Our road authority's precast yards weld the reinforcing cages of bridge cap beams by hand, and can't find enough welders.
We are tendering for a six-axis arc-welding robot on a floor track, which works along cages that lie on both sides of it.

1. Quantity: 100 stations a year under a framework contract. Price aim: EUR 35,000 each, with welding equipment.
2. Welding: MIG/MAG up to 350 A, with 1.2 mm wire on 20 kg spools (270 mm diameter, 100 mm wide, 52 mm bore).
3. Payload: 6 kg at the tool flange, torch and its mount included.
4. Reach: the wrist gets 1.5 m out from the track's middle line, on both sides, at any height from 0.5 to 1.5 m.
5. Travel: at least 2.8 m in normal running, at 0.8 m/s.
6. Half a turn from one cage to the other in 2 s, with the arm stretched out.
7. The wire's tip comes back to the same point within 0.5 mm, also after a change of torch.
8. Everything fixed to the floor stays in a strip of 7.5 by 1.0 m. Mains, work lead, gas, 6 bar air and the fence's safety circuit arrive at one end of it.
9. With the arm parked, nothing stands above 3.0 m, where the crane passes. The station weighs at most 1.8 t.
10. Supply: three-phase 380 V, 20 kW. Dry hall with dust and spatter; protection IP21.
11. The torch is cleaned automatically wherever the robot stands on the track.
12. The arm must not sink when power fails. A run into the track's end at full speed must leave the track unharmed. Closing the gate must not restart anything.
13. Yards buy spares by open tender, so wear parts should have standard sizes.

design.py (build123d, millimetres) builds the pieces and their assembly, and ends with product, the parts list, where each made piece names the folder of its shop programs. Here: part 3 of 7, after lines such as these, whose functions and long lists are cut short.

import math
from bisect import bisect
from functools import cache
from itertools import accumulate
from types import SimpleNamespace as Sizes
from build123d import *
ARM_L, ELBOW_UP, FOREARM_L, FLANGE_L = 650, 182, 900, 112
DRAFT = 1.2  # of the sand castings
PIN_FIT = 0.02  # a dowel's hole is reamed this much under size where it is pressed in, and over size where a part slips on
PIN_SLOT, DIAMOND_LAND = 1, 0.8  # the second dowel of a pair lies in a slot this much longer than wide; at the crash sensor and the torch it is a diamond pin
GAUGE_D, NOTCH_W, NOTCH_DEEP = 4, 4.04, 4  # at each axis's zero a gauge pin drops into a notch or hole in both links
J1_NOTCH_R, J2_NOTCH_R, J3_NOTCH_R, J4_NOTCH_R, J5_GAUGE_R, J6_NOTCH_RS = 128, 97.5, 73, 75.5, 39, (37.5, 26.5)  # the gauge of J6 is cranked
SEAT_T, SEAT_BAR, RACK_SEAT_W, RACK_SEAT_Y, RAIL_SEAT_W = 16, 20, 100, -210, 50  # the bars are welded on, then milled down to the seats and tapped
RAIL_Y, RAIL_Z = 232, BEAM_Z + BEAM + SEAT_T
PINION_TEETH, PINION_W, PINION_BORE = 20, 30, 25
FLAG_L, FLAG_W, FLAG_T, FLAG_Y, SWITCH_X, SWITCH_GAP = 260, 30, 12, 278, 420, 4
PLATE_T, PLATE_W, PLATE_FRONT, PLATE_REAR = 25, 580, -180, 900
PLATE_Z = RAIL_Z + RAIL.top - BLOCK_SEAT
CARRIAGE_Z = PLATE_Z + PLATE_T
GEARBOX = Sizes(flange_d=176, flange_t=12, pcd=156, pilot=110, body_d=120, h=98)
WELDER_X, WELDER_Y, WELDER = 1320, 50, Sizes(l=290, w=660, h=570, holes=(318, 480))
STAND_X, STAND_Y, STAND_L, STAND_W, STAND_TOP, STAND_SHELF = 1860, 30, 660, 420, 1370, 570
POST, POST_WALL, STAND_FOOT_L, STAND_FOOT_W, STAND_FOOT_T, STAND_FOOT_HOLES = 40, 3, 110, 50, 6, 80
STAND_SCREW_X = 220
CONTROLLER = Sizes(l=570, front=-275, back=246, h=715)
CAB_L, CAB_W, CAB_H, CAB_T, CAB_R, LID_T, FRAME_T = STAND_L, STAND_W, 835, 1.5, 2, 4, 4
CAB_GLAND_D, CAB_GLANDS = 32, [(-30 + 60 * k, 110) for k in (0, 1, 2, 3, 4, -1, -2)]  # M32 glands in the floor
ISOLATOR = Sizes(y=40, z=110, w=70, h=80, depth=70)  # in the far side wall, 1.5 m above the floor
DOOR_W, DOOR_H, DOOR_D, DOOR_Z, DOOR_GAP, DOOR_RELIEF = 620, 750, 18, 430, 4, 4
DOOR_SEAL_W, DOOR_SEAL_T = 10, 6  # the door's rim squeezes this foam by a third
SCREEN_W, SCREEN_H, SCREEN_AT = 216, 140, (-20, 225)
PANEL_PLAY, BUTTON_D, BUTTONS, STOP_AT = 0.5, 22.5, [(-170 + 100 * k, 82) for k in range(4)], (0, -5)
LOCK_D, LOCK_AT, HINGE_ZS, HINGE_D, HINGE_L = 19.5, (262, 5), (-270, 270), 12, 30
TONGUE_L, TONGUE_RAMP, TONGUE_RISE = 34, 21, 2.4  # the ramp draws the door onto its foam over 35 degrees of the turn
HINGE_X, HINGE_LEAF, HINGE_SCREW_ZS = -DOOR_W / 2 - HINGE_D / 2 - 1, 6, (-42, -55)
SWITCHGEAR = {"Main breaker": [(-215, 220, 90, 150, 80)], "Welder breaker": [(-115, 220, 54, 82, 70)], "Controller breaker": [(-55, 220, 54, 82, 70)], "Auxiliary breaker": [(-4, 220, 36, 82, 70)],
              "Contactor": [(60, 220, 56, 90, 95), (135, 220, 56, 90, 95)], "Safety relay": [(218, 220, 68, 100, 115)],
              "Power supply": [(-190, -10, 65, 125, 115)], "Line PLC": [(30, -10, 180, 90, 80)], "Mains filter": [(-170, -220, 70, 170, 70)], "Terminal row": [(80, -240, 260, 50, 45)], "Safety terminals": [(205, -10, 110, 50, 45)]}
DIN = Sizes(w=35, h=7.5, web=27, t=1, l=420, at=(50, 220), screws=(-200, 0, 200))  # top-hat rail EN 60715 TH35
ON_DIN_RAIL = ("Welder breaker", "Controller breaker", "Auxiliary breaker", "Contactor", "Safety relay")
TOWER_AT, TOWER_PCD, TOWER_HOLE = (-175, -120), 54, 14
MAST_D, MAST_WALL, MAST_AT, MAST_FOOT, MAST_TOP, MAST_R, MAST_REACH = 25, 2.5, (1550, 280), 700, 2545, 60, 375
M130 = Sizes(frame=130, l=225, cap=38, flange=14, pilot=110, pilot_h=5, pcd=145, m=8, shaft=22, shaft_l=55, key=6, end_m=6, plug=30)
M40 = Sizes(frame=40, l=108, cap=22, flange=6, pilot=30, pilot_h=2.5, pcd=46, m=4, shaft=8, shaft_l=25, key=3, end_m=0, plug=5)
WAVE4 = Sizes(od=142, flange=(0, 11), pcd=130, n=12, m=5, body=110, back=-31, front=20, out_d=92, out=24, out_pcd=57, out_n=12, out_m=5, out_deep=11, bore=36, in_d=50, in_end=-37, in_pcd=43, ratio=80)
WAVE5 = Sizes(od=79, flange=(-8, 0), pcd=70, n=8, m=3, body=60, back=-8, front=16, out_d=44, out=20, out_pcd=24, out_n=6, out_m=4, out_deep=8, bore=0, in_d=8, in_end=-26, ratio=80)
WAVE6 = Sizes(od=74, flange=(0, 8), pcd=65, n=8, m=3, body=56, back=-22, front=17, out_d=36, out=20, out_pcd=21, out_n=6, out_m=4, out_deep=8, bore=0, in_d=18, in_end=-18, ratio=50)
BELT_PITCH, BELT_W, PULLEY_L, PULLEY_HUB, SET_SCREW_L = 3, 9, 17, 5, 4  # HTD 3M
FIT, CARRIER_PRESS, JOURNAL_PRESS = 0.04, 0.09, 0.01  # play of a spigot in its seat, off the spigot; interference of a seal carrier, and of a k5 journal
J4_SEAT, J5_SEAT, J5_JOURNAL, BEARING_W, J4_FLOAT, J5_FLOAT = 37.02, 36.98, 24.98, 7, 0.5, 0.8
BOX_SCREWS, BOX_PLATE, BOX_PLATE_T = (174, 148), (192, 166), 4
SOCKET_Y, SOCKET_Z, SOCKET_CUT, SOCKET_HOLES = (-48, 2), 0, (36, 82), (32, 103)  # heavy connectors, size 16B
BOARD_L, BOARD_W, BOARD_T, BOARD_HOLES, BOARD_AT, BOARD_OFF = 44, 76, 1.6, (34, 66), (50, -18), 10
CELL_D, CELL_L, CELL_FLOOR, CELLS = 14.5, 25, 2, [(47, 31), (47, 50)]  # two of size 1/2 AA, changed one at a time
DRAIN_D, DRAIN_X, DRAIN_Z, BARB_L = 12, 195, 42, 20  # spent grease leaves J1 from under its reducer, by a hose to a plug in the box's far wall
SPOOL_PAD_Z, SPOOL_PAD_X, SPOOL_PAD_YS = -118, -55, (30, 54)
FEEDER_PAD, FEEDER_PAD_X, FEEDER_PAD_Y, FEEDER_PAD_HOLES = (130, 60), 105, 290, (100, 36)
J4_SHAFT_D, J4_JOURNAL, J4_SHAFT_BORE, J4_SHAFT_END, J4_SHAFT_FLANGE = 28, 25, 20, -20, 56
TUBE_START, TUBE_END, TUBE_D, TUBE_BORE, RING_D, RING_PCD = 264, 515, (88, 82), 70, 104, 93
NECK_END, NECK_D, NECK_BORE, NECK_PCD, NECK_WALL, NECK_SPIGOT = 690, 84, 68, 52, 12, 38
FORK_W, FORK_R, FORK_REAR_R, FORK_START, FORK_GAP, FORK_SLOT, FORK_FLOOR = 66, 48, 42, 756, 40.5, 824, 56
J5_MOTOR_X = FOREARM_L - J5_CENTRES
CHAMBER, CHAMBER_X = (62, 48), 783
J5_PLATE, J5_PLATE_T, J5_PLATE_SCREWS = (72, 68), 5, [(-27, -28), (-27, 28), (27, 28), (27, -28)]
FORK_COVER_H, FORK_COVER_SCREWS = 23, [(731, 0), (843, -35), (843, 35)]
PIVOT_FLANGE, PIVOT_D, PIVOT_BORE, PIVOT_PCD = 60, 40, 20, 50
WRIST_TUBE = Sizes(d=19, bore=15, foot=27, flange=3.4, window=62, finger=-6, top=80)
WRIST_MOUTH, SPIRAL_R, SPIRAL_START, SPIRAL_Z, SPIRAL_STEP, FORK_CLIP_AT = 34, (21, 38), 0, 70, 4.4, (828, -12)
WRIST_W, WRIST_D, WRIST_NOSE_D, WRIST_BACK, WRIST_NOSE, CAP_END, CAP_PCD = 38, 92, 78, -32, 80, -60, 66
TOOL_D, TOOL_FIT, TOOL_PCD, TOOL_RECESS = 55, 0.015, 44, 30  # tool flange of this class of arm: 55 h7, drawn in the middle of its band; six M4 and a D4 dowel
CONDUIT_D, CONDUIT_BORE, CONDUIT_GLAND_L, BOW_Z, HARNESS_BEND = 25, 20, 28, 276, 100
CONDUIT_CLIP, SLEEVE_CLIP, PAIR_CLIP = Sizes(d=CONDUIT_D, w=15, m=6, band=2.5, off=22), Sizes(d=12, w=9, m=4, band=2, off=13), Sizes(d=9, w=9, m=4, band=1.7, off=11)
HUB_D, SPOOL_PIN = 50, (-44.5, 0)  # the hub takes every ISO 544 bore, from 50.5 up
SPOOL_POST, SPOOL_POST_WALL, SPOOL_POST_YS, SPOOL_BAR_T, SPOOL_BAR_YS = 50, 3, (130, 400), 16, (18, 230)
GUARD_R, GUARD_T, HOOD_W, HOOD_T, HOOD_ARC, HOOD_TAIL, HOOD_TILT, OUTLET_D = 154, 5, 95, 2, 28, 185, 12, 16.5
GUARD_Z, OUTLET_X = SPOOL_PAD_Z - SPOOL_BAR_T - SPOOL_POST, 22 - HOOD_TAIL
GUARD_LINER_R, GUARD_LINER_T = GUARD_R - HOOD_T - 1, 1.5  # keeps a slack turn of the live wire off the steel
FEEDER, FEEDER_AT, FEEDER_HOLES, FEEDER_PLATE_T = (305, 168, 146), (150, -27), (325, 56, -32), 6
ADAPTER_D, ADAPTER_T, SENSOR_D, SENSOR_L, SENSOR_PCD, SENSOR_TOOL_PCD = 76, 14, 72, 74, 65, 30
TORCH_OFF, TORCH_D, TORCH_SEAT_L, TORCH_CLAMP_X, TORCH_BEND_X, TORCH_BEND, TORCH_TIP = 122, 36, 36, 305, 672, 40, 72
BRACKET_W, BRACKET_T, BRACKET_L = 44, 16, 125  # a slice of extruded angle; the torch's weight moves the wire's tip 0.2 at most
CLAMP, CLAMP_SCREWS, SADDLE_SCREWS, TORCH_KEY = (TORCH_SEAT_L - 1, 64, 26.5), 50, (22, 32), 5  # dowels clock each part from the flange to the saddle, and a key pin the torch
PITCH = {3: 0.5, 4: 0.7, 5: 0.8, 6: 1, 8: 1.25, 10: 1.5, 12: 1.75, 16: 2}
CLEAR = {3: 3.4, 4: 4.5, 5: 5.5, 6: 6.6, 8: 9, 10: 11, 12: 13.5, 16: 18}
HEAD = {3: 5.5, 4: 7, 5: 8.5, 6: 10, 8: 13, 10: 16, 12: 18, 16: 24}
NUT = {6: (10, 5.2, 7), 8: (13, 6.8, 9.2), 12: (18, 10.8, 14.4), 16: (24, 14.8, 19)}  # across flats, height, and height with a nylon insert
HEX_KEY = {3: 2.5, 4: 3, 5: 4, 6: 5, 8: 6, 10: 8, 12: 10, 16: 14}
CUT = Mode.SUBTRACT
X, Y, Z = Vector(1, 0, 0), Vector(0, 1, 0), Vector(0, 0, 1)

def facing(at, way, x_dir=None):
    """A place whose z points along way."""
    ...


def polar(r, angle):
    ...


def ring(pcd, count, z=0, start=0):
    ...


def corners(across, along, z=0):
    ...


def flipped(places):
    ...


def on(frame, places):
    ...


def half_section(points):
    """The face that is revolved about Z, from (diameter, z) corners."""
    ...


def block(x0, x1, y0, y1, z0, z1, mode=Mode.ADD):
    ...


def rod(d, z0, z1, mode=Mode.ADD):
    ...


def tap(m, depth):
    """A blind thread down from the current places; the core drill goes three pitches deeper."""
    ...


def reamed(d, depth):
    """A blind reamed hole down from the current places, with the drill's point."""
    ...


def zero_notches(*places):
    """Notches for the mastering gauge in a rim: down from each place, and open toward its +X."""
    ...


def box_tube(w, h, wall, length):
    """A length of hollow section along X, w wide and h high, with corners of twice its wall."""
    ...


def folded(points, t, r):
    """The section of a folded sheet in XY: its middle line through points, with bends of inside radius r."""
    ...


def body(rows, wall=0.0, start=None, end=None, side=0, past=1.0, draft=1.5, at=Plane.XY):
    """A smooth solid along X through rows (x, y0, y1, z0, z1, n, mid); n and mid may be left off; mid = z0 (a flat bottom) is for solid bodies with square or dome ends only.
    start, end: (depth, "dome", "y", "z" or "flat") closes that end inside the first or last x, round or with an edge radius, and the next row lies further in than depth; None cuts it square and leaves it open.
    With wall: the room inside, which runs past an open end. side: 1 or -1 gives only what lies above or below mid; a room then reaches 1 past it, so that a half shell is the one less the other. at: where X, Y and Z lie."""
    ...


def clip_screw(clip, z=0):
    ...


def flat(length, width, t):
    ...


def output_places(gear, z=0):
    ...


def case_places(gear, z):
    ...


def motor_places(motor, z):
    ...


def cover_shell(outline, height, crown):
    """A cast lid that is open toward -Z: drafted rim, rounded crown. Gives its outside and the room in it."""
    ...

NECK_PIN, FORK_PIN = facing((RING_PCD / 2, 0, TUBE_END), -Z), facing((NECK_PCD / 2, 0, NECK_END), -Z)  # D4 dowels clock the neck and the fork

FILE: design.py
def neck_section():
    spigot = TUBE_BORE + 6 - FIT
    return [(NECK_BORE, TUBE_END - 5), (spigot - 1, TUBE_END - 5), (spigot, TUBE_END - 4.5), (spigot, TUBE_END), (RING_D - 2, TUBE_END), (RING_D, TUBE_END + 1), (RING_D, TUBE_END + 42), (RING_D - 5, TUBE_END + 56),
            (NECK_D + 6, TUBE_END + 74), (NECK_D + 1, TUBE_END + 96), (NECK_D, TUBE_END + 120), (NECK_D, NECK_END), (NECK_SPIGOT - FIT, NECK_END), (NECK_SPIGOT - FIT, NECK_END + 3.5), (NECK_SPIGOT - 1, NECK_END + 4),
            (28, NECK_END + 4), (28, NECK_END - NECK_WALL), (NECK_BORE, NECK_END - NECK_WALL)]


def make_forearm_neck():
    with BuildPart() as neck:
        revolve(half_section(neck_section()), Axis.Z)
        with Locations(*flipped(ring(RING_PCD, 8, TUBE_END, 22.5))):
            tap(5, 10)
        with Locations(*ring(NECK_PCD, 6, NECK_END, 30)):
            Hole(CLEAR[5] / 2, NECK_WALL + 1)
        with Locations(NECK_PIN):
            reamed(4 - PIN_FIT, 10)
        with Locations(*flipped([FORK_PIN])):
            Hole((4 + PIN_FIT) / 2, NECK_WALL + 1)
    return neck.part


ALONG = facing((0, 0, 0), X)  # turns what is drawn along Z onto the forearm's line
J5_GEAR = Pos(FOREARM_L, 0, -FORK_FLOOR)
FORK_CLIP = facing((*FORK_CLIP_AT, FORK_W), Z, -X)


def fork_outline(inset=0):
    """Seen along J5: a belt's shape round the wrist axis and the cover's rear end."""
    big, small = FORK_R - inset, FORK_REAR_R - inset
    lean = math.degrees(math.asin((big - small) / (FOREARM_L - FORK_START)))
    (bx, by), (sx, sy) = polar(big, 90 + lean), polar(small, 90 + lean)
    with BuildSketch() as outline:
        with BuildLine():
            ThreePointArc((FOREARM_L + bx, -by), (FOREARM_L + big, 0), (FOREARM_L + bx, by))
            Line((FOREARM_L + bx, by), (FORK_START + sx, sy))
            ThreePointArc((FORK_START + sx, sy), (FORK_START - small, 0), (FORK_START + sx, -sy))
            Line((FORK_START + sx, -sy), (FOREARM_L + bx, -by))
        make_face()
    return outline.sketch


@cache
def fork_outside():
    r = NECK_D / 2
    with BuildPart() as fork:
        extrude(fork_outline(-1.5), amount=FORK_W, taper=DRAFT)
        mirror(about=Plane.XY)
        add(body([(NECK_END, -r, r, -r, r, 2, 0), (NECK_END + 25, -r, r, -r - 7, r + 7, 2.5, 0), (FORK_START + 6, 1 - r, r - 1, 4 - FORK_W, FORK_W - 4, 4, 0)]))
    return fork.part


@cache
def fork_rooms():
    """The J5 motor's chamber with the way in for the cables, and the gap for the wrist."""
    with BuildPart() as chamber:
        with BuildSketch():
            with Locations((CHAMBER_X, 0)):
                RectangleRounded(*CHAMBER, 6)
        extrude(amount=FORK_W + 22, both=True)
        with Locations(ALONG):
            add(Solid.revolve(half_section([(0, NECK_END - 25), (NECK_SPIGOT - 6, NECK_END - 25), (NECK_SPIGOT - 6, NECK_END + 16), (60, NECK_END + 28), (60, FORK_START - 12), (CHAMBER[1] - 4, FORK_START + 2), (0, FORK_START + 2)]), 360, Axis.Z))
    with BuildPart() as gap:
        for y, floor in ((-68, FORK_SLOT - 30), (-26, FORK_SLOT), (26, FORK_SLOT), (68, FORK_SLOT - 30)):
            with BuildSketch(Plane.XZ.offset(y)):
                with Locations((floor, 0)):
                    RectangleRounded(FOREARM_L + FORK_R + 22 - floor, 2 * FORK_GAP, 6, align=(Align.MIN, Align.CENTER))
        loft(ruled=True)
    return chamber.part, gap.part


def j5_plate_recess():
    with BuildSketch() as recess:
        RectangleRounded(J5_PLATE[0] + 8, J5_PLATE[1] + 2, 7)
    return recess.sketch


def make_fork():
    with BuildPart() as fork:
        add(fork_outside())
        add(fork_rooms(), mode=CUT)
        with Locations(ALONG):
            add(Solid.revolve(half_section([(0, NECK_END - 1), (NECK_SPIGOT + 3, NECK_END - 1), (NECK_SPIGOT, NECK_END + 0.5), (NECK_SPIGOT, NECK_END + 6), (0, NECK_END + 6)]), 360, Axis.Z), mode=CUT)
            with Locations(*flipped(ring(NECK_PCD, 6, NECK_END, 30))):
                tap(5, 10)
            with Locations(FORK_PIN):
                reamed(4 - PIN_FIT, 10)
        with Locations((FOREARM_L + J5_GAUGE_R, 0, FORK_W)):
            Hole((GAUGE_D + PIN_FIT) / 2, FORK_W)  # zero of J5
        for way, flange, bore, places, m in ((-1, WAVE5.od + 2, WAVE5.body, ring(WAVE5.pcd, WAVE5.n), WAVE5.m), (1, PIVOT_FLANGE + 2, PIVOT_D, ring(PIVOT_PCD, 4, 0, 45), 4)):
            with Locations(facing((FOREARM_L, 0, way * FORK_FLOOR), way * Z)):
                add(Solid.revolve(half_section([(0, -20), (bore, -20), (bore, -0.5), (bore + 1, 0), (flange, 0), (flange, 12), (0, 12)]), 360, Axis.Z), mode=CUT)
                with Locations(*places):
                    tap(m, 9)
            with Locations(*[facing((x, y, way * FORK_W), way * Z) for x, y in FORK_COVER_SCREWS]):
                tap(4, 9)
        extrude(Pos(J5_MOTOR_X, 0, -FORK_FLOOR) * j5_plate_recess(), amount=-12, mode=CUT)
        with Locations(FORK_CLIP * clip_screw(PAIR_CLIP), *[facing((J5_MOTOR_X + x, y, -FORK_FLOOR), -Z) for x, y in J5_PLATE_SCREWS]):
            tap(4, 9)
    return fork.part


@cache
def fork_cover_shapes():
    outside, room = cover_shell(fork_outline(1), FORK_COVER_H, 11)
    with BuildPart() as inside:
        add(room)
        with Locations(*[(x, y, 10) for x, y in FORK_COVER_SCREWS]):
            Cone(7, 8, 20, mode=CUT)
    return outside, inside.part


def make_fork_cover():
    outside, room = fork_cover_shapes()
    with BuildPart() as cover:
        add(outside)
        add(room, mode=CUT)
        with Locations(*FORK_COVER_SCREWS):
            Hole(CLEAR[4] / 2)
            rod(8, 12, FORK_COVER_H, CUT)
    return cover.part


def make_j5_motor_plate():
    with BuildPart() as plate:
        with BuildSketch():
            RectangleRounded(*J5_PLATE, 6)
            Circle(M40.pilot / 2 + 0.15, mode=CUT)
            with Locations(*motor_places(M40, 0)[::2]):
                Circle(2, mode=CUT)  # M4
            with Locations(*J5_PLATE_SCREWS):
                SlotCenterToCenter(4, CLEAR[4], mode=CUT)  # to tension the belt
        extrude(amount=J5_PLATE_T)
    return plate.part


def pivot_section():
    end, shoulder = WRIST_W - BEARING_W + 0.5, WRIST_W + J5_FLOAT
    return [(PIVOT_BORE + 2, FORK_FLOOR + 5), (PIVOT_BORE, FORK_FLOOR + 4), (PIVOT_BORE, end), (J5_JOURNAL - 1, end), (J5_JOURNAL, end + 0.5), (J5_JOURNAL, shoulder), (27, shoulder), (27, FORK_GAP), (PIVOT_D - 1, FORK_GAP),
            (PIVOT_D - FIT, FORK_GAP + 0.5), (PIVOT_D - FIT, FORK_FLOOR), (PIVOT_FLANGE, FORK_FLOOR), (PIVOT_FLANGE, FORK_FLOOR + 5)]


def make_wrist_pivot():
    with BuildPart() as pivot:
        revolve(half_section(pivot_section()), Axis.Z)  # its journal takes a 6805 bearing
        with Locations(*ring(PIVOT_PCD, 4, FORK_FLOOR + 5, 45)):
            Hole(CLEAR[4] / 2, 6)
    return pivot.part


def wrist_tube_section():
    """Its flange is glued in the housing's mouth, just under the bearing."""
    t = WRIST_TUBE
    return [(t.bore + 2, t.foot), (WRIST_MOUTH - 1, t.foot), (WRIST_MOUTH - FIT, t.foot + 0.5), (WRIST_MOUTH - FIT, t.foot + t.flange), (t.d, t.foot + t.flange), (t.d, t.top - 0.5), (t.d - 1, t.top), (t.bore, t.top), (t.bore, t.foot + 1)]


def make_wrist_tube():
    t = WRIST_TUBE
    with BuildPart() as tube:
        revolve(half_section(wrist_tube_section()), Axis.Z)
        block(t.finger, t.d, -t.d, t.d, t.window, t.top, CUT)  # the leads come out here, and are tied to the finger that is left
    return tube.part


# ---- Wrist, drawn along Z from the J5 axis, which is its Y
WRIST_NOTCH = Pos(J6_NOTCH_RS[0], 0, WRIST_NOSE)


def wrist_section():
    return [(WAVE6.body, WRIST_BACK), (WRIST_NOSE_D + 2, WRIST_BACK), (WRIST_D - 3, WRIST_BACK + 8), (WRIST_D, WRIST_BACK + 18), (WRIST_D, 22), (WRIST_D - 4, 34), (WRIST_NOSE_D, 52), (WRIST_NOSE_D, WRIST_NOSE - 1),
            (WRIST_NOSE_D - 2, WRIST_NOSE), (WAVE6.body + 1, WRIST_NOSE), (WAVE6.body, WRIST_NOSE - 0.5)]


def make_wrist_housing():
    with BuildPart() as wrist:
        revolve(half_section(wrist_section()), Axis.Z)
        for way in (-1, 1):
            block(-60, 60, way * WRIST_W, way * 60, WRIST_BACK - 1, WRIST_NOSE + 1, CUT)
        with Locations(facing((0, -WRIST_W, 0), -Y)):
            rod(WAVE5.out_d, -2, 1, CUT)
            with Locations(*ring(WAVE5.out_pcd, WAVE5.out_n)):
                Hole(CLEAR[4] / 2, 14)
        with Locations(facing((0, WRIST_W, 0), Y)):
            rod(J5_SEAT, -BEARING_W, 1, CUT)
            rod(WRIST_MOUTH, -WRIST_W - WAVE6.body / 2 - 1, 0, CUT)  # the way in for the output screws, and their spot face
        with Locations(*ring(WAVE6.pcd, WAVE6.n, WRIST_NOSE, 22.5)):
            tap(WAVE6.m, 9)
        with Locations(*flipped(ring(CAP_PCD, 4, WRIST_BACK, 45))):
            tap(3, 8)
        with Locations(facing((0, WRIST_W, J5_GAUGE_R), Y)):
            reamed(GAUGE_D + PIN_FIT, 6)  # zero of J5
        zero_notches(WRIST_NOTCH)
    return wrist.part


def cap_section():
    return [(0, CAP_END), (44, CAP_END), (58, CAP_END + 2), (68, CAP_END + 6), (2 * WRIST_W - 2, CAP_END + 9), (2 * WRIST_W, CAP_END + 13), (2 * WRIST_W, WRIST_BACK), (WAVE6.body - 0.1, WRIST_BACK), (WAVE6.body - 0.1, WRIST_BACK + 1.5), (WAVE6.body - 1, WRIST_BACK + 2),
            (WAVE6.body - 5, WRIST_BACK + 2), (WAVE6.body - 5, CAP_END + 5), (0, CAP_END + 5)]


def make_wrist_cap():
    with BuildPart() as cap:
        revolve(half_section(cap_section()), Axis.Z)
        with Locations(*ring(CAP_PCD, 4, 0, 45)):
            rod(CLEAR[3], CAP_END, WRIST_BACK, CUT)
            rod(6, CAP_END, WRIST_BACK - 6, CUT)
    return cap.part


J6_OUT = WRIST_NOSE + WAVE6.out
FLANGE_NOTCH, FLANGE_PIN = facing((J6_NOTCH_RS[1], 0, J6_OUT - 2), -Z), Pos(-TOOL_PCD / 2, 0)


def tool_flange_section():
    return [(10, J6_OUT), (WAVE6.out_d, J6_OUT), (WAVE6.out_d, J6_OUT - 1.5), (WAVE6.out_d + 1, J6_OUT - 2), (TOOL_D - 1, J6_OUT - 2), (TOOL_D - TOOL_FIT, J6_OUT - 1.5), (TOOL_D - TOOL_FIT, FLANGE_L - 0.5), (TOOL_D - 1, FLANGE_L),
            (TOOL_RECESS + 1, FLANGE_L), (TOOL_RECESS, FLANGE_L - 0.5), (TOOL_RECESS, FLANGE_L - 6), (10, FLANGE_L - 6)]


def make_tool_flange():
    with BuildPart() as flange:
        revolve(half_section(tool_flange_section()), Axis.Z)
        with Locations(*ring(WAVE6.out_pcd, WAVE6.out_n, FLANGE_L)):
            Hole(CLEAR[4] / 2)
        with Locations(*ring(TOOL_PCD, 6, FLANGE_L, 30)):
            Hole(2)  # M4
        with Locations(FLANGE_PIN * Pos(0, 0, FLANGE_L)):
            Hole((4 - PIN_FIT) / 2)
        zero_notches(FLANGE_NOTCH)
    return flange.part


# ---- Torch mount, spool holder and feeder plate
def adapter_section():
    return [(20, FLANGE_L), (TOOL_D, FLANGE_L), (TOOL_D, FLANGE_L - 2.5), (TOOL_D + 1, FLANGE_L - 3), (ADAPTER_D - 2, FLANGE_L - 3), (ADAPTER_D, FLANGE_L - 2), (ADAPTER_D, FLANGE_L + ADAPTER_T), (20, FLANGE_L + ADAPTER_T)]


def make_sensor_adapter():
    with BuildPart() as adapter:
        revolve(half_section(adapter_section()), Axis.Z)
        with Locations(*ring(TOOL_PCD, 6, FLANGE_L + ADAPTER_T, 30)):
            CounterBoreHole(CLEAR[4] / 2, 4, 6)
        with Locations(*ring(SENSOR_PCD, 4, FLANGE_L + ADAPTER_T, 45)):
            Hole(2)  # M4
        with Locations(FLANGE_PIN * Pos(0, 0, FLANGE_L)):
            Hole((4 + PIN_FIT) / 2)
        with Locations(*ring(SENSOR_PCD, 2, FLANGE_L)):
            Hole((4 - PIN_FIT) / 2)
    return adapter.part


BRACKET_LEG = TORCH_OFF - CLAMP[2]  # the face that the torch clamp sits on
SENSOR_END = FLANGE_L + ADAPTER_T + SENSOR_L
SADDLE_PINS = [Pos(0, s * SADDLE_SCREWS[1] / 2) for s in (-1, 1)]

def make_torch_bracket():
    """Its corner lies on Y: the leg along X goes on the crash sensor, and the one along Z carries the saddle."""
    with BuildPart() as bracket:
        with BuildSketch(Plane.XZ):
            Rectangle(BRACKET_L, BRACKET_T, align=Align.MIN)
            Rectangle(BRACKET_T, BRACKET_L, align=Align.MIN)
        extrude(amount=BRACKET_W / 2, both=True)
        for seat, screws, pins, fit in ((facing((BRACKET_LEG, 0, 0), -Z), ring(SENSOR_TOOL_PCD, 4, 0, 45), ring(SENSOR_TOOL_PCD, 2), -PIN_FIT),
                                        (facing((0, 0, TORCH_CLAMP_X - SENSOR_END), -X, Z), corners(*SADDLE_SCREWS), SADDLE_PINS, PIN_FIT)):
            with Locations(*on(seat, screws)):
                Hole(CLEAR[5] / 2, BRACKET_T + 1)
            with Locations(*on(seat, pins)):
                Hole((4 + fit) / 2, BRACKET_T + 1)
    return bracket.part


def clamp_half():
    """Half of the split clamp: the torch lies along X on z = 0, and the halves stay 1 apart."""
    length, width, height = CLAMP
    with BuildPart() as half:
        block(-length / 2, length / 2, -width / 2, width / 2, -height, -0.5)
        Cylinder(TORCH_D / 2, length, rotation=(0, 90, 0), mode=CUT)
    return half.part


def make_clamp_saddle():
    with BuildPart() as saddle:
        add(clamp_half())
        with Locations((0, -CLAMP_SCREWS / 2), (0, CLAMP_SCREWS / 2)):
            Hole(2.5)  # M5
        with Locations(facing((0, 0, -CLAMP[2]), -Z)):
            Hole((TORCH_KEY - PIN_FIT) / 2, 12)
            with Locations(*corners(*SADDLE_SCREWS)):
                tap(5, 10.5)
            with Locations(*SADDLE_PINS):
                reamed(4 - PIN_FIT, 10)
    return saddle.part


def make_clamp_cap():
    with BuildPart() as cap:
        add(clamp_half())
        with Locations((0, -CLAMP_SCREWS / 2), (0, CLAMP_SCREWS / 2)):
            Hole(CLEAR[5] / 2)
    return cap.part


def make_spool_bar():
    with BuildPart() as bar:
        block(-SPOOL_POST / 2, SPOOL_POST / 2, *SPOOL_BAR_YS, 0, SPOOL_BAR_T)
        with Locations(*[(x, y) for x in (-13, 13) for y in SPOOL_PAD_YS]):
            Hole(CLEAR[8] / 2)
    return bar.part


def make_spool_post():
    length = SPOOL_POST_YS[1] - SPOOL_POST_YS[0]
    with BuildPart() as post:
        add(box_tube(SPOOL_POST, SPOOL_POST, SPOOL_POST_WALL, length))
        with Locations(*[facing((14 - length / 2, y, -SPOOL_POST / 2), -Z) for y in (-12, 12)]):
            Hole(4, SPOOL_POST_WALL + 1)  # it hangs by these to be coated
    return post.part


def make_spool_guard():
    with BuildPart() as guard:
        with BuildSketch():
            Circle(GUARD_R)
            for turn, way in ((HOOD_TILT, 1), (0, -1)):  # ears behind the two hoods
                Polygon(*[(0, 0), (0, way * GUARD_R), (-HOOD_TAIL, way * GUARD_R), (-HOOD_TAIL, way * (GUARD_R - 14)), (-GUARD_R + 40, way * 60)][::way], align=None, rotation=turn)
            Circle(CLEAR[16] / 2, mode=CUT)
        extrude(amount=GUARD_T)
    return guard.part


def make_guard_liner():
    with BuildPart() as liner:
        with BuildSketch():
            Circle(GUARD_LINER_R)
            Circle(HUB_D / 2 + 2, mode=CUT)
        extrude(amount=GUARD_LINER_T)
    return liner.part


def make_spool_hood():
    """It follows the guard's rim for HOOD_ARC, then runs off toward -X."""
    r = GUARD_R - HOOD_T
    with BuildPart() as hood:
        with BuildSketch():
            Circle(GUARD_R)
            Circle(r, mode=CUT)
            Polygon((0, 0), polar(2 * r, 90 - HOOD_ARC), (0, 2 * r), align=None, mode=Mode.INTERSECT)
            with Locations((0, r)):
                Rectangle(HOOD_TAIL, HOOD_T, align=(Align.MAX, Align.MIN))
        extrude(amount=HOOD_W / 2, both=True)
        with Locations(facing((OUTLET_X, GUARD_R, 0), Y)):
            Hole(OUTLET_D / 2, 5)
    return hood.part


FEEDER_ON_PLATE = Pos(FEEDER_AT[0] - FEEDER_PAD_X, -FEEDER_AT[1])
FEEDER_EARS = on(Pos(0, FEEDER_HOLES[2]), corners(*FEEDER_HOLES[:2]))


def make_feeder_plate():
    with BuildPart() as plate:
        with BuildSketch():
            with Locations(FEEDER_ON_PLATE):
                RectangleRounded(FEEDER_HOLES[0] + 24, FEEDER[2] - 2, 10)
                with Locations(*FEEDER_EARS):
                    Circle(3, mode=CUT)  # M6
            with Locations(*corners(*FEEDER_PAD_HOLES)):
                Circle(CLEAR[6] / 2, mode=CUT)
        extrude(amount=FEEDER_PLATE_T)
    return plate.part


# ---- Bought: fasteners, bearings, seals
@cache
def make_screw(m, length):
    with BuildPart() as screw:
        revolve(half_section([(0, -length), (m - PITCH[m], -length), (m, PITCH[m] / 2 - length), (m, 0), (HEAD[m], 0), (HEAD[m], 0.9 * m), (HEAD[m] - 0.2 * m, m), (0, m)]), Axis.Z)
        with BuildSketch(Plane.XY.offset(m)):
            RegularPolygon(HEX_KEY[m] / 2, 6, major_radius=False)
        extrude(amount=-0.55 * m, mode=CUT)
    return screw.part


def hexagon(across, height, bore):
    with BuildPart() as nut:
        with BuildSketch():
            RegularPolygon(across / 2, 6, major_radius=False)
            Circle(bore / 2, mode=CUT)
        extrude(amount=height)
    return nut.part


def make_nut(m):
    return hexagon(*NUT[m][:2], m)


def make_lock_nut(m):
    across, height, overall = NUT[m]
    with BuildPart() as nut:
        add(make_nut(m))
        revolve(half_section([(m, height), (0.94 * across, height), (0.8 * across, overall), (m, overall)]), Axis.Z)
    return nut.part


def sleeve(bore, outer, height):
    with BuildPart() as part:
        rod(outer, 0, height)
        Hole(bore / 2)
    return part.part


@cache
def make_dowel(d, length):
    with BuildPart() as pin:
        rod(d, 0, length)
        chamfer(pin.edges().filter_by(GeomType.CIRCLE), d / 10)
    return pin.part


def make_diamond_pin(d, length):
    """Its upper half is pressed in. The lower is relieved to two lands on Y, which stand across the line to the round dowel."""
    side = [(DIAMOND_LAND / 2, -d / 2), (0.35 * d, 0), (DIAMOND_LAND / 2, d / 2)]
    with BuildPart() as pin:
        add(make_dowel(d, length))
        with BuildSketch():
            Circle(d)
            Polygon(*side, *[(-x, -y) for x, y in side], align=None, mode=CUT)
        extrude(amount=length / 2, mode=CUT)
        add(sleeve(d - PIN_FIT, 2 * d, length / 2), mode=CUT)
    return pin.part


def make_shaft_seal(bore, outer, height):
    """Its back lies on z = 0; the lip and the open side look up, at the grease."""
    with BuildPart() as seal:
        revolve(half_section([(bore, 1), (bore + 3, 0), (outer, 0), (outer, height), (outer - 3, height), (outer - 3, 2), (bore + 4, 2), (bore + 3, height - 1), (bore, height - 2)]), Axis.Z)
    return seal.part


def make_o_ring(bore, cord):
    with BuildPart() as o_ring:
        Torus((bore + cord) / 2, cord / 2)
    return o_ring.part


def make_grease_plug(d=6, length=6):
    with BuildPart() as plug:
        rod(d, -length, 0)
        with BuildSketch():
            RegularPolygon(d / 4, 6, major_radius=False)
        extrude(amount=-length / 2, mode=CUT)
    return plug.part


def make_drain_nipple():
    """The thread points to -Z, and the hose's barb to +Z."""
    with BuildPart() as nipple:
        add(hexagon(19, 6, DRAIN_D - 3))
        revolve(half_section([(DRAIN_D - 3, -12), (16, -12), (16, 0), (DRAIN_D - 1, 0), (DRAIN_D - 1, 6 + BARB_L), (DRAIN_D - 3, 6 + BARB_L)]), Axis.Z)
    return nipple.part


def make_drain_union():
    """Its barb goes in through the tapped hole; the plug sits in its head."""
    with BuildPart() as union:
        add(hexagon(22, 12, 12))
        revolve(half_section([(DRAIN_D - 3, -13 - BARB_L), (DRAIN_D - 1, -13 - BARB_L), (DRAIN_D - 1, -13), (16, -13), (16, 0), (DRAIN_D - 3, 0)]), Axis.Z)
    return union.part


def make_grease_nipple():
    with BuildPart() as nipple:
        add(hexagon(7, 3, 2))
        revolve(half_section([(2, -5), (6, -5), (6, 0), (4.5, 3), (4.5, 6.5), (6.5, 8), (4.5, 11), (2, 11)]), Axis.Z)
    return nipple.part


def make_conduit_gland():
    with BuildPart() as gland:
        add(hexagon(32, 6, CONDUIT_BORE))
        revolve(half_section([(CONDUIT_BORE, -11), (CONDUIT_D, -11), (CONDUIT_D, 6), (31, 6), (31, CONDUIT_GLAND_L), (CONDUIT_D, CONDUIT_GLAND_L), (CONDUIT_D, 8), (CONDUIT_BORE, 8)]), Axis.Z)
    return gland.part


def make_grommet(hole, bore, grip):
    with BuildPart() as grommet:
        revolve(half_section([(bore, -2.5), (hole + 5, -2.5), (hole + 5, 0), (hole, 0), (hole, grip), (hole + 5, grip), (hole + 5, grip + 2.5), (bore, grip + 2.5)]), Axis.Z)
    return grommet.part


def make_bush(hole, length, bore):
    """A rubber sleeve with a collar; its three barbs are 0.6 larger than the hole."""
    barbs = [corner for k in (1, 2, 3) for corner in ((hole, k * length / 4), (hole + 0.6, k * length / 4), (hole, k * length / 4 + 0.9))]
    with BuildPart() as bush:
        revolve(half_section([(bore, -1.2), (hole + 4, -1.2), (hole + 4, 0), (hole, 0), *barbs, (hole - 0.8, length), (bore, length)]), Axis.Z)
    return bush.part


def make_mast_plug():
    """Its four ribs fold back in the tube, and are drawn so."""
    bore = MAST_D - 2 * MAST_WALL
    ribs = [(d, 2.8 * k + z) for k in range(4) for d, z in ((bore - 2.4, 1.9), (bore, 1.9), (bore, 2.8), (bore - 2.4, 2.8))]
    with BuildPart() as plug:
        revolve(half_section([(0, -4), (MAST_D - 3, -4), (MAST_D, -2.5), (MAST_D, 0), (bore - 2.4, 0), *ribs, (bore - 2.4, 13), (bore - 5.6, 13), (bore - 5.6, 0), (0, 0)]), Axis.Z)
    return plug.part


# ---- Bought: motors and gearing
def motor_sockets(motor):
    """Where the power plug and the encoder plug stand on a motor's +Y side."""
    return [Pos(0, motor.frame / 2, motor.l - motor.cap - 0.22 * motor.frame), Pos(0, 0.4 * motor.frame, motor.l - motor.cap / 2)]


def make_motor(motor, tapped=False):
    f, stack = motor.frame, motor.l - motor.cap
    with BuildPart() as case:
        with BuildSketch() as square:
            Rectangle(f, f)
            chamfer(square.vertices(), f * (0.08 if f > 40 else 0.06))
        extrude(amount=motor.flange)
        with BuildSketch(Plane.XY.offset(motor.flange)):
            Rectangle(f, f)
            with Locations(*corners(f, f)):
                RectangleRounded(2 * (f / 2 - motor.pcd / 8 ** 0.5) + HEAD[motor.m] + 2, 2 * (f / 2 - motor.pcd / 8 ** 0.5) + HEAD[motor.m] + 2, HEAD[motor.m] / 2, mode=CUT)  # room for the screws
            if f > 60:
                with PolarLocations(f / 2, 4):
                    with GridLocations(1, f * 0.3, 1, 2):
                        Circle(f / 60, mode=CUT)  # grooves of the extruded frame
        extrude(amount=stack - motor.flange)
        revolve(half_section([(0, stack), (0.82 * f, stack), (0.8 * f, motor.l - 0.04 * f), (0.72 * f, motor.l), (0, motor.l)]), Axis.Z)  # encoder cap
        if motor is M130:
            block(-18, 18, -17, 17, motor.l, motor.l + 1)  # plate of the encoder
            block(-f / 2 - 0.5, -f / 2, -14, 14, stack - 75, stack - 25)  # rating plate
            with Locations(*ring(0.6 * f, 4, motor.l, 45)):
                rod(7, 0, 2)  # screws of the cap
        rod(motor.pilot - FIT, -motor.pilot_h, 0)
        for place, d in zip(motor_sockets(motor), (0.22 * f, 0.16 * f)):
            with Locations(place * facing((0, 0, 0), Y)):
                rod(d, -2, motor.plug)
        rod(motor.shaft + 0.1, -motor.pilot_h, stack - 10, CUT)
        rod(0.5 * f + 1, motor.flange + 4, 0.62 * stack, CUT)
        with Locations(*motor_places(motor, 0)):
            rod(motor.m if tapped else CLEAR[motor.m], 0, motor.flange, CUT)
    return case.part


def make_motor_rotor(motor):
    stack = motor.l - motor.cap
    with BuildPart() as rotor:
        rod(motor.shaft, -motor.shaft_l, stack - 11)
        rod(0.5 * motor.frame, motor.flange + 4.1, 0.62 * stack - 0.1)
        block(0, motor.shaft / 2 + 0.4 * motor.key, -motor.key / 2, motor.key / 2, 1 - motor.shaft_l, -0.4 * motor.shaft_l)  # key
        if motor.end_m:
            with Locations(facing((0, 0, -motor.shaft_l), -Z)):
                tap(motor.end_m, 16)
    return rotor.part


def keyed_bore(motor, z0, z1):
    rod(motor.shaft, z0, z1, CUT)
    block(0, motor.shaft / 2 + 0.4 * motor.key + 0.2, -motor.key / 2, motor.key / 2, z0, z1, CUT)


def make_reducer_case(gear):
    g = gear
    with BuildPart() as case:
        revolve(half_section([(g.spigot - 6, g.front), (g.spigot, g.front), (g.spigot, g.flange), (g.od, g.flange), (g.od, g.seat), (g.spigot - FIT, g.seat), (g.spigot - FIT, g.seat + 6), (g.spigot - 3.2, g.seat + 6),
                              (g.spigot - 3.2, g.seat + 9), (g.spigot - FIT, g.seat + 9), (g.spigot - FIT, g.rear - 1), (g.spigot - 2, g.rear), (g.out_d + 0.1, g.rear), (g.out_d + 0.1, g.seat + 4), (g.out_d - 10, g.seat + 4),
                              (g.out_d - 10, g.flange + 4), (g.out_d + 0.1, g.flange + 4), (g.out_d + 0.1, g.front + 8), (g.spigot - 6, g.front + 8)]), Axis.Z)
        with Locations(*case_places(g, g.seat)):
            Hole(CLEAR[g.m] / 2, g.seat)
    return case.part


def make_reducer_carrier(gear):
    """The output, with the two planets on their crankshafts; the cycloid discs and the teeth aren't drawn."""
    g, planet = gear, 2 * gear.crank_r - gear.sun - 1
    with BuildPart() as carrier:
        revolve(half_section([(g.bore, 0), (g.out_d - 1, 0), (g.out_d - FIT, 0.5), (g.out_d - FIT, g.flange + 3.9), (g.out_d - 10.2, g.flange + 3.9), (g.out_d - 10.2, g.seat + 4.1), (g.out_d - FIT, g.seat + 4.1),
                              (g.out_d - FIT, g.rear - 1), (g.bore, g.rear - 1)]), Axis.Z)
        with PolarLocations(g.crank_r, 2):
            rod(planet + 4, 0, 14, CUT)
            rod(planet, 3, 12)
            rod(planet / 3, 1, 15)
        with Locations(*flipped(output_places(g))):
            tap(g.out_m, g.out_deep)
    return carrier.part


def gear_screw_places(gear, motor):
    """The set screws lie below the sleeve's surface, and well short of the seal's track."""
    return [Rot(0, 0, angle) * facing((motor.shaft / 2 + SET_SCREW_L, 0, gear.motor - motor.shaft_l + 9), X) for angle in gear.set_screws]


def make_input_gear(gear, motor):
    """The key carries the torque. A large pinion is bored for a screw into the shaft's end; the small one of J3 is solid (37 MPa in its root at peak torque), and two set screws keep it on."""
    end, top = gear.motor - motor.shaft_l, gear.motor - motor.pilot_h - 1
    with BuildPart() as pinion:
        revolve(half_section([(0, 2), (gear.sun, 2), (gear.sun, 18), (gear.sleeve, 26), (gear.sleeve, top - 1.5), (gear.sleeve - 1.5, top), (0, top)]), Axis.Z)
        keyed_bore(motor, end, top)
        if gear.set_screws:
            with Locations(*gear_screw_places(gear, motor)):
                rod(4, -SET_SCREW_L - 1, 2, CUT)
        else:
            rod(CLEAR[motor.end_m], 0, end, CUT)
            rod(HEAD[motor.end_m] + 0.5, 0, end - 14, CUT)
    return pinion.part


def make_wave_housing(unit):
    u, (low, high) = unit, unit.flange
    with BuildPart() as housing:
        rod(u.body - FIT, u.back, u.front)
        rod(u.od, low, high)
        rod(u.in_d + 0.1, u.back, u.front, CUT)
        rod(u.out_d + 0.1, 4, u.front, CUT)
        rod(u.out_d + 6, 7, 11, CUT)  # race of the crossed rollers
        with Locations(*ring(u.pcd, u.n, high, 22.5 if u is WAVE6 else 0)):
            Hole(CLEAR[u.m] / 2, high - low)
        if u is WAVE6:  # the motor mounts on its back
            rod(M40.pilot, u.back, u.back + 3, CUT)
            with Locations(*flipped(motor_places(M40, u.back)[::2])):
                tap(4, 8)
    return housing.part


def make_wave_output(unit):
    u, bore = unit, unit.bore + FIT if unit.bore else 0
    with BuildPart() as output:
        revolve(half_section([(bore, 4.1), (u.out_d - FIT, 4.1), (u.out_d - FIT, 7.1), (u.out_d + 5.9, 7.1), (u.out_d + 5.9, 10.9), (u.out_d - FIT, 10.9), (u.out_d - FIT, u.out - 0.5), (u.out_d - 1, u.out), (bore, u.out)]), Axis.Z)
        with Locations(*ring(u.out_pcd, u.out_n, u.out)):
            tap(u.out_m, u.out_deep)
    return output.part


def make_wave_generator(unit):
    u = unit
    with BuildPart() as generator:
        rod(u.in_d - (FIT if u.bore else 0), u.in_end, 3.9)
        if u is WAVE4:
            Hole(u.bore / 2)
            with Locations(*flipped(ring(u.in_pcd, 6, u.in_end))):
                tap(3, 7)
        elif u is WAVE5:
            block(0, M40.shaft / 2 + 0.4 * M40.key, -M40.key / 2, M40.key / 2, u.in_end + 1, u.in_end + 15)  # key
        else:
            keyed_bore(M40, u.in_end, 3.4)
    return generator.part


def pitch_radius(teeth):
    return teeth * BELT_PITCH / (2 * math.pi)


def set_screw_place(motor):
    """A pulley's set screw bears on the round of a keyed shaft, or on the J4 shaft's flat."""
    way, r = (Y, motor.shaft / 2) if motor else (X, J4_JOURNAL / 2 - 0.8)
    return facing(way * (r + SET_SCREW_L) + Z * PULLEY_HUB / 2, way)


def make_pulley(teeth, motor=None):
    """Its hub's end lies on z = 0. It is keyed to a motor's shaft size, or else bored for the J4 shaft with its flat."""
    r = pitch_radius(teeth) - 0.38
    with BuildPart() as pulley:
        rod(2 * r - 6, 0, PULLEY_HUB)
        rod(2 * r + 4, PULLEY_HUB, PULLEY_HUB + 1)
        rod(2 * r + 4, PULLEY_L - 1, PULLEY_L)
        with BuildSketch(Plane.XY.offset(PULLEY_HUB + 1)):
            Circle(r)
            with PolarLocations(r - 0.3, teeth):
                Circle(0.95, mode=CUT)
        extrude(amount=PULLEY_L - PULLEY_HUB - 2)
        if motor:
            keyed_bore(motor, 0, PULLEY_L)
        else:
            rod(J4_JOURNAL, 0, PULLEY_L, CUT)
            block(J4_JOURNAL / 2 - 0.8, J4_JOURNAL / 2 + 1, -4, 4, 0, PULLEY_L)
        with Locations(set_screw_place(motor)):
            rod(3, -SET_SCREW_L - 1, 10, CUT)
    return pulley.part


def make_set_screw(m=3):
    with BuildPart() as screw:
        revolve(half_section([(0, -SET_SCREW_L), (m - 1, -SET_SCREW_L), (m, 0.5 - SET_SCREW_L), (m, 0), (0, 0)]), Axis.Z)
    return screw.part


def make_belt(teeth, centres):
    """Round two like pulleys, the first at the origin; its teeth aren't drawn."""
    d = 2 * pitch_radius(teeth)
    with BuildPart() as belt:
        with BuildSketch():
            with Locations((centres / 2, 0)):
                SlotCenterToCenter(centres, d + 1.6)
                SlotCenterToCenter(centres, d - 0.76, mode=CUT)
        extrude(amount=BELT_W / 2, both=True)
    return belt.part


def make_gearbox_housing():
    g = GEARBOX
    with BuildPart() as housing:
        revolve(half_section([(0, -PLATE_T + 2), (g.pilot - 2, -PLATE_T + 2), (g.pilot - FIT, -PLATE_T + 3), (g.pilot - FIT, 0), (g.flange_d, 0), (g.flange_d, g.flange_t), (g.body_d, g.flange_t), (g.body_d, g.h - 24), (0, g.h - 24)]), Axis.Z)
        with BuildSketch(Plane.XY.offset(g.h - 24)):
            RectangleRounded(M130.frame, M130.frame, 12)
        extrude(amount=24)
        rod(M130.pilot, g.h - 6, g.h, CUT)
        rod(40.1, -PLATE_T, g.h, CUT)
        rod(80, 10, 30, CUT)
        with Locations(*ring(g.pcd, 4, g.flange_t)):
            Hole(CLEAR[8] / 2, g.flange_t)
        with Locations(*motor_places(M130, g.h)):
            tap(8, 14)
    return housing.part


PINION_Z = RAIL_Z + 1 - CARRIAGE_Z  # the pinion's underside, from the carriage's top


def make_gearbox_output():
    with BuildPart() as shaft:
        revolve(half_section([(0, PINION_Z + 1), (PINION_BORE, PINION_Z + 1), (PINION_BORE, PINION_Z + PINION_W), (40, PINION_Z + PINION_W), (40, 10.1), (79.8, 10.1), (79.8, 29.9), (0, 29.9)]), Axis.Z)
        block(0, PINION_BORE / 2 + 3, -4, 4, PINION_Z + 2, PINION_Z + PINION_W - 2)  # key
        with Locations(facing((0, 0, PINION_Z + 1), -Z)):
            tap(8, 18)
    return shaft.part


def make_gearbox_input():
    with BuildPart() as coupling:
        rod(40, 30.2, GEARBOX.h - 7)
        keyed_bore(M130, GEARBOX.h - M130.shaft_l, GEARBOX.h)
    return coupling.part


# ---- Bought: electrics
def make_limit_switch():
    with BuildPart() as switch:
        block(-28, 28, -11, 11, -8, 0)
        block(-12, 12, -11, 11, RAIL_Z - SEAT_T + FLAG_T + SWITCH_GAP - PLATE_Z, 0)
        with Locations((-20, 0), (20, 0)):
            Hole(CLEAR[6] / 2)
    return switch.part


def make_cable_gland():
    with BuildPart() as gland:
        add(hexagon(20, 4, 10))
        revolve(half_section([(10, -8), (16, -8), (16, 4), (19, 4), (19, 15), (13, 20), (10, 20)]), Axis.Z)
    return gland.part


def make_floor_gland():
    with BuildPart() as gland:
        add(hexagon(36, 8.4, 25))
        revolve(half_section([(25, -14), (CAB_GLAND_D, -14), (CAB_GLAND_D, 8.4), (35, 8.4), (35, 25), (28, 35), (25, 35)]), Axis.Z)
    return gland.part


def make_earth_stud():
    with BuildPart() as pin:
        revolve(half_section([(0, 0), (11, 0), (11, 1), (6, 1), (6, 11.5), (5, 12), (0, 12)]), Axis.Z)
    return pin.part


def make_earth_lug():
    """It lies on the stud's flange; the wire leaves along +X."""
    with BuildPart() as lug:
        rod(11, 1, 3)
        block(0, 13, -3, 3, 1, 3)
        with Locations(facing((0, 0, 4.4), X)):
            rod(6.7, 11.5, 20.5)
        Hole(3.2)
    return lug.part


def make_door_seal():
    with BuildPart() as foam:
        with BuildSketch():
            Rectangle(DOOR_W + 4, DOOR_H + 4)
            offset(amount=-DOOR_SEAL_W, mode=CUT)
        extrude(amount=DOOR_SEAL_T)
    return foam.part


def make_heavy_connector():
    """Bulkhead housing with its hood latched on; the cable leaves downward."""
    w, h = SOCKET_CUT
    with BuildPart() as connector:
        block(-22, 22, -56, 56, 0, 5)
        block(1 - w / 2, w / 2 - 1, 1 - h / 2, h / 2 - 1, -18, 0)
        with BuildSketch(Plane.XY.offset(5)):
            RectangleRounded(42, h + 6, 6)
        extrude(amount=68, taper=2)
        block(-24, 24, -12, 12, 12, 34)  # latch
        with Locations(facing((0, -h / 2, 50), -Y)):
            rod(26, -2, 24)
        with Locations(*corners(*SOCKET_HOLES, 5)):
            Hole(CLEAR[4] / 2, 6)
    return connector.part


def make_backup_cell():
    with BuildPart() as cell:
        with Locations(facing((0, 0, CELL_FLOOR + CELL_D / 2), X)):
            rod(CELL_D, -CELL_L / 2, CELL_L / 2)
    return cell.part


def make_cell_holder():
    with BuildPart() as holder:
        block(-22, 22, -9, 9, 0, CELL_FLOOR)
        for way in (-1, 1):
            block(way * CELL_L / 2, way * (CELL_L / 2 + 2), -9, 9, 0, CELL_D)  # the walls with the contacts
            block(-5, 5, way * CELL_D / 2, way * (CELL_D / 2 + 1.2), 0, CELL_D)  # clips
            block(-5, 5, way * (CELL_D / 2 - 0.6), way * CELL_D / 2, CELL_D - 2.3, CELL_D)
        with Locations((-18, 0, CELL_FLOOR), (18, 0, CELL_FLOOR)):
            Hole(CLEAR[3] / 2, 3)
    return holder.part


def make_board_standoff():
    with BuildPart() as standoff:
        add(hexagon(5.5, BOARD_OFF, 3))
        rod(3, -BOX_PLATE_T, 2)
    return standoff.part


def make_din_rail():
    side, low, high = (DIN.web - DIN.t) / 2, DIN.t / 2, DIN.h - DIN.t / 2
    with BuildPart() as rail:
        extrude(Plane.YZ * folded([(-DIN.w / 2, high), (-side, high), (-side, low), (side, low), (side, high), (DIN.w / 2, high)], DIN.t, 0.8), amount=DIN.l / 2, both=True)
        with Locations(*[(x, 0) for x in DIN.screws]):
            Hole(CLEAR[4] / 2)
    return rail.part


def make_switchgear(name):
    _, _, w, h, depth = SWITCHGEAR[name][0]
    with BuildPart() as unit:
        block(-w / 2, w / 2, -h / 2, h / 2, 0, 0.7 * depth)
        block(-w / 2, w / 2, -h / 4, h / 4, 0, depth)
        if name in ON_DIN_RAIL:
            block(-w / 2, w / 2, -h / 2, h / 2, 0, 2, CUT)
            block(-w / 2, w / 2, -DIN.w / 2, DIN.w / 2, 0, DIN.h, CUT)
            for s in (-1, 1):  # sprung catches behind the rail's lips
                block(-w / 2, w / 2, s * (DIN.w / 2 - 0.6), s * DIN.w / 2, 4, DIN.h - DIN.t)
                block(-w / 2, w / 2, s * (DIN.w / 2 + 1.2), s * (DIN.w / 2 + 2.4), 0, DIN.h + 8, CUT)
                block(-w / 2, w / 2, s * (DIN.w / 2 - 1), s * DIN.w / 2, DIN.h, DIN.h + 8, CUT)
        else:
            block(-8, 8, -h / 2 - 13, h / 2 + 13, 0, 4)
            with Locations((0, -h / 2 - 7, 4), (0, h / 2 + 7, 4)):
                Hole(CLEAR[4] / 2, 5)
        with Locations((0, 0, 0.7 * depth)):
            with GridLocations(14, 0.76 * h, int(w // 15), 2):
                Hole(3.5, 6)  # terminal screws
    return unit.part


def panel_fitting(hole, front, length):
    """A device with a threaded barrel for a round hole; front is the (diameter, z) outline of its head."""
    with BuildPart() as fitting:
        revolve(half_section([(0, -length), (hole - PANEL_PLAY, -length), (hole - PANEL_PLAY, 0), *front, (0, front[-1][1])]), Axis.Z)
    return fitting.part


def make_push_button():
    return panel_fitting(BUTTON_D, [(30, 0), (29, 10), (24, 10), (24, 12), (22, 13)], 36)


def make_stop_button():
    return panel_fitting(BUTTON_D, [(60, 0), (60, 1), (29, 1), (29, 18), (40, 18), (40, 27), (30, 32)], 36)


def make_isolator():
    """Its switch block lies inside the wall, under z = 0, and its barrel passes out."""
    with BuildPart() as switch:
        block(-ISOLATOR.w / 2, ISOLATOR.w / 2, -ISOLATOR.h / 2, ISOLATOR.h / 2, -ISOLATOR.depth, 0)
        rod(BUTTON_D - PANEL_PLAY, 0, 10)
    return switch.part


def make_isolator_handle():
    with BuildPart() as handle:
        add(make_main_switch())
        rod(BUTTON_D - PANEL_PLAY, 0, 12, CUT)
        with Locations(facing((0, 14, 33), X)):
            Hole(4)  # for a padlock
    return handle.part


LOCK_BACK = -DOOR_D - DOOR_GAP - FRAME_T - 0.1  # the tongue turns behind the cabinet's frame


def make_lock_housing():
    with BuildPart() as housing:
        add(panel_fitting(LOCK_D, [(28, 0), (26, 5)], -LOCK_BACK - 0.1))
        Hole(6.05)
    return housing.part


def make_lock_cam():
    with BuildPart() as cam:
        rod(12, LOCK_BACK, 5.1)
        rod(20, 5.1, 10)
        block(-3, 3, -16, 16, 10, 26)  # wing
        rod(15, 10, 27)  # lock cylinder
        block(-1, 1, -4, 4, 12, 27, CUT)  # keyway
        block(-4, 4, -4, 4, LOCK_BACK - 2.5, LOCK_BACK)
        with Locations(facing((0, 0, LOCK_BACK - 2.5), -Z)):
            tap(5, 10)
    return cam.part


def make_lock_tongue():
    with BuildPart() as tongue:
        with BuildSketch(Plane.XY.offset(LOCK_BACK - 3)):
            Polygon((-10, -9), (8, -9), (20, -TONGUE_RAMP), (TONGUE_L, -TONGUE_RAMP), (TONGUE_L, 9), (-10, 9), align=None)
        extrude(amount=3)
        with BuildSketch(Plane.YZ.offset(8)):
            Polygon((0, LOCK_BACK), (-TONGUE_RAMP, LOCK_BACK), (-TONGUE_RAMP, LOCK_BACK - TONGUE_RISE), align=None)
        extrude(amount=TONGUE_L, mode=CUT)  # the ramp on its leading side
        block(-4, 4, -4, 4, LOCK_BACK - 2.5, LOCK_BACK, CUT)
        Hole(CLEAR[5] / 2)
    return tongue.part


HINGE_FOOT = DOOR_D + DOOR_GAP - HINGE_D / 2  # from the hinge's axis to the cabinet's frame
HINGE_SCREWS = [facing((-1, HINGE_FOOT - 2, z), -Y) for z in HINGE_SCREW_ZS]


def make_hinge_pin():
    with BuildPart() as half:
        revolve(half_section([(0, -HINGE_L - 5), (HINGE_D, -HINGE_L), (HINGE_D, 0), (7, 0), (7, 20), (0, 20)]), Axis.Z)
        block(-3, 3, 0, HINGE_FOOT, -HINGE_L, -1)
        block(-6.5, 4.5, HINGE_FOOT - HINGE_LEAF, HINGE_FOOT, HINGE_SCREW_ZS[1] - 7, -1)  # leaf
        with Locations(*HINGE_SCREWS):
            rod(CLEAR[4], -2, 0, CUT)
            rod(HEAD[4] + 0.5, 0, HINGE_LEAF, CUT)
    return half.part


def make_hinge_socket():
    with BuildPart() as half:
        revolve(half_section([(7.1, 0), (HINGE_D, 0), (HINGE_D, HINGE_L), (0, HINGE_L + 5), (0, 22), (7.1, 22)]), Axis.Z)
        block(4, HINGE_D / 2 + 1, -3, 3, 1, HINGE_L)  # weld land
    return half.part


SCREEN_CLAMPS = [Rot(0, 0, turn) * Pos(x, SCREEN_H / 2 + 1.5, -14) for turn in (0, 180) for x in (30 - SCREEN_W / 2, SCREEN_W / 2 - 30)]


def make_screen():
    with BuildPart() as screen:
        with BuildSketch():
            RectangleRounded(SCREEN_W + 16, SCREEN_H + 16, 6)
        extrude(amount=7)
        block(10.5 - SCREEN_W / 2, SCREEN_W / 2 - 10.5, 12.5 - SCREEN_H / 2, SCREEN_H / 2 - 6.5, 5, 6, CUT)
        block(14 - SCREEN_W / 2, SCREEN_W / 2 - 14, 16 - SCREEN_H / 2, SCREEN_H / 2 - 10, 6, 7, CUT)
        block(0.5 - SCREEN_W / 2, SCREEN_W / 2 - 0.5, 0.5 - SCREEN_H / 2, SCREEN_H / 2 - 0.5, -36, 0)
        with Locations(*SCREEN_CLAMPS):
            block(-7, 7, -10, -2, 0, 6, CUT)
    return screen.part


def make_screen_clamp():
    with BuildPart() as clamp:
        block(-7, 7, -2, 10, 0, 6)
        block(-7, 7, 2.5, 10, 0, 14 - CAB_T)
        block(-7, 7, -10, 0, 0, 6)
    return clamp.part


def make_screen_glass():
    return flat(SCREEN_W - 24, SCREEN_H - 22, 1)


def make_tower_stem():
    with BuildPart() as stem:
        revolve(half_section([(10, 0), (70, 0), (70, 4), (30, 6), (20, 24), (20, 150), (50, 160), (50, 295), (0, 295), (0, 200), (10, 200)]), Axis.Z)
        with Locations(*ring(TOWER_PCD, 3)):
            rod(CLEAR[4], 0, 10, CUT)
            rod(9, 4, 10, CUT)
    return stem.part


def make_tower_lens():
    with BuildPart() as lens:
        revolve(half_section([(0, 0), (50, 0), (54, 3), (54, 47), (50, 50), (0, 50)]), Axis.Z)
    return lens.part


def make_controller():
    c = CONTROLLER
    with BuildPart() as case:
        block(-c.l / 2, c.l / 2, c.front, c.back, 0, c.h)
        fillet(case.edges().filter_by(Axis.Z), 6)
        block(2 - c.l / 2, c.l / 2 - 2, c.front + 4, c.back - 4, 18, c.h - 2, CUT)
        block(-c.l / 2, -c.l / 2 + 1, c.front, c.back, c.h - 14, c.h - 12, CUT)  # the lid's seam
        with Locations(facing((36 - c.l / 2, c.front, 0), -Y)):
            with Locations((0, 495)):
                rod(26, 0, 12)  # mode key
            with Locations((0, 395)):
                rod(34, 0, 16)  # pendant socket
        for x in (-200, -120, -40):
            with Locations(facing((x, c.front + 50, 0), -Z)):
                rod(40, 0, 35)  # plugs of the robot's cables
        with Locations(*flipped(on(Pos(0, STAND_Y), corners(2 * STAND_SCREW_X, STAND_W - POST)))):
            tap(8, 10)
    return case.part


def make_controller_door():
    c = CONTROLLER
    with BuildPart() as door:
        block(66 - c.l / 2, c.l / 2 - 4, c.front - 16, c.front, 16, c.h - 10)
        fillet(door.edges().filter_by(Axis.Y), 4)
        block(104 - c.l / 2, 134 - c.l / 2, c.front - 16, c.front - 8, 295, 460, CUT)
    return door.part


def make_controller_handle():
    c = CONTROLLER
    with BuildPart() as handle:
        block(104 - c.l / 2, 134 - c.l / 2, c.front - 20, c.front - 8, 295, 460)
        fillet(handle.edges().filter_by(Axis.Y), 6)
    return handle.part


def make_main_switch():
    with BuildPart() as switch:
        block(-26, 26, -32, 32, 0, 10)
        rod(46, 10, 24)
        block(-6, 6, -26, 26, 24, 42)
    return switch.part


# ---- Bought: welding set
def ears(holes, reach, m, t=4):
    """Four mounting ears that stand out along X."""
    with Locations(*corners(*holes)):
        block(-reach, reach, -20, 20, 0, t)
        rod(CLEAR[m], 0, t, CUT)


def welder_side():
    w, h = WELDER.w / 2, WELDER.h
    return [(-w + 8, 30), (w, 30), (w, h - 50), (w - 45, h), (-w + 70, h), (-w, 330)]
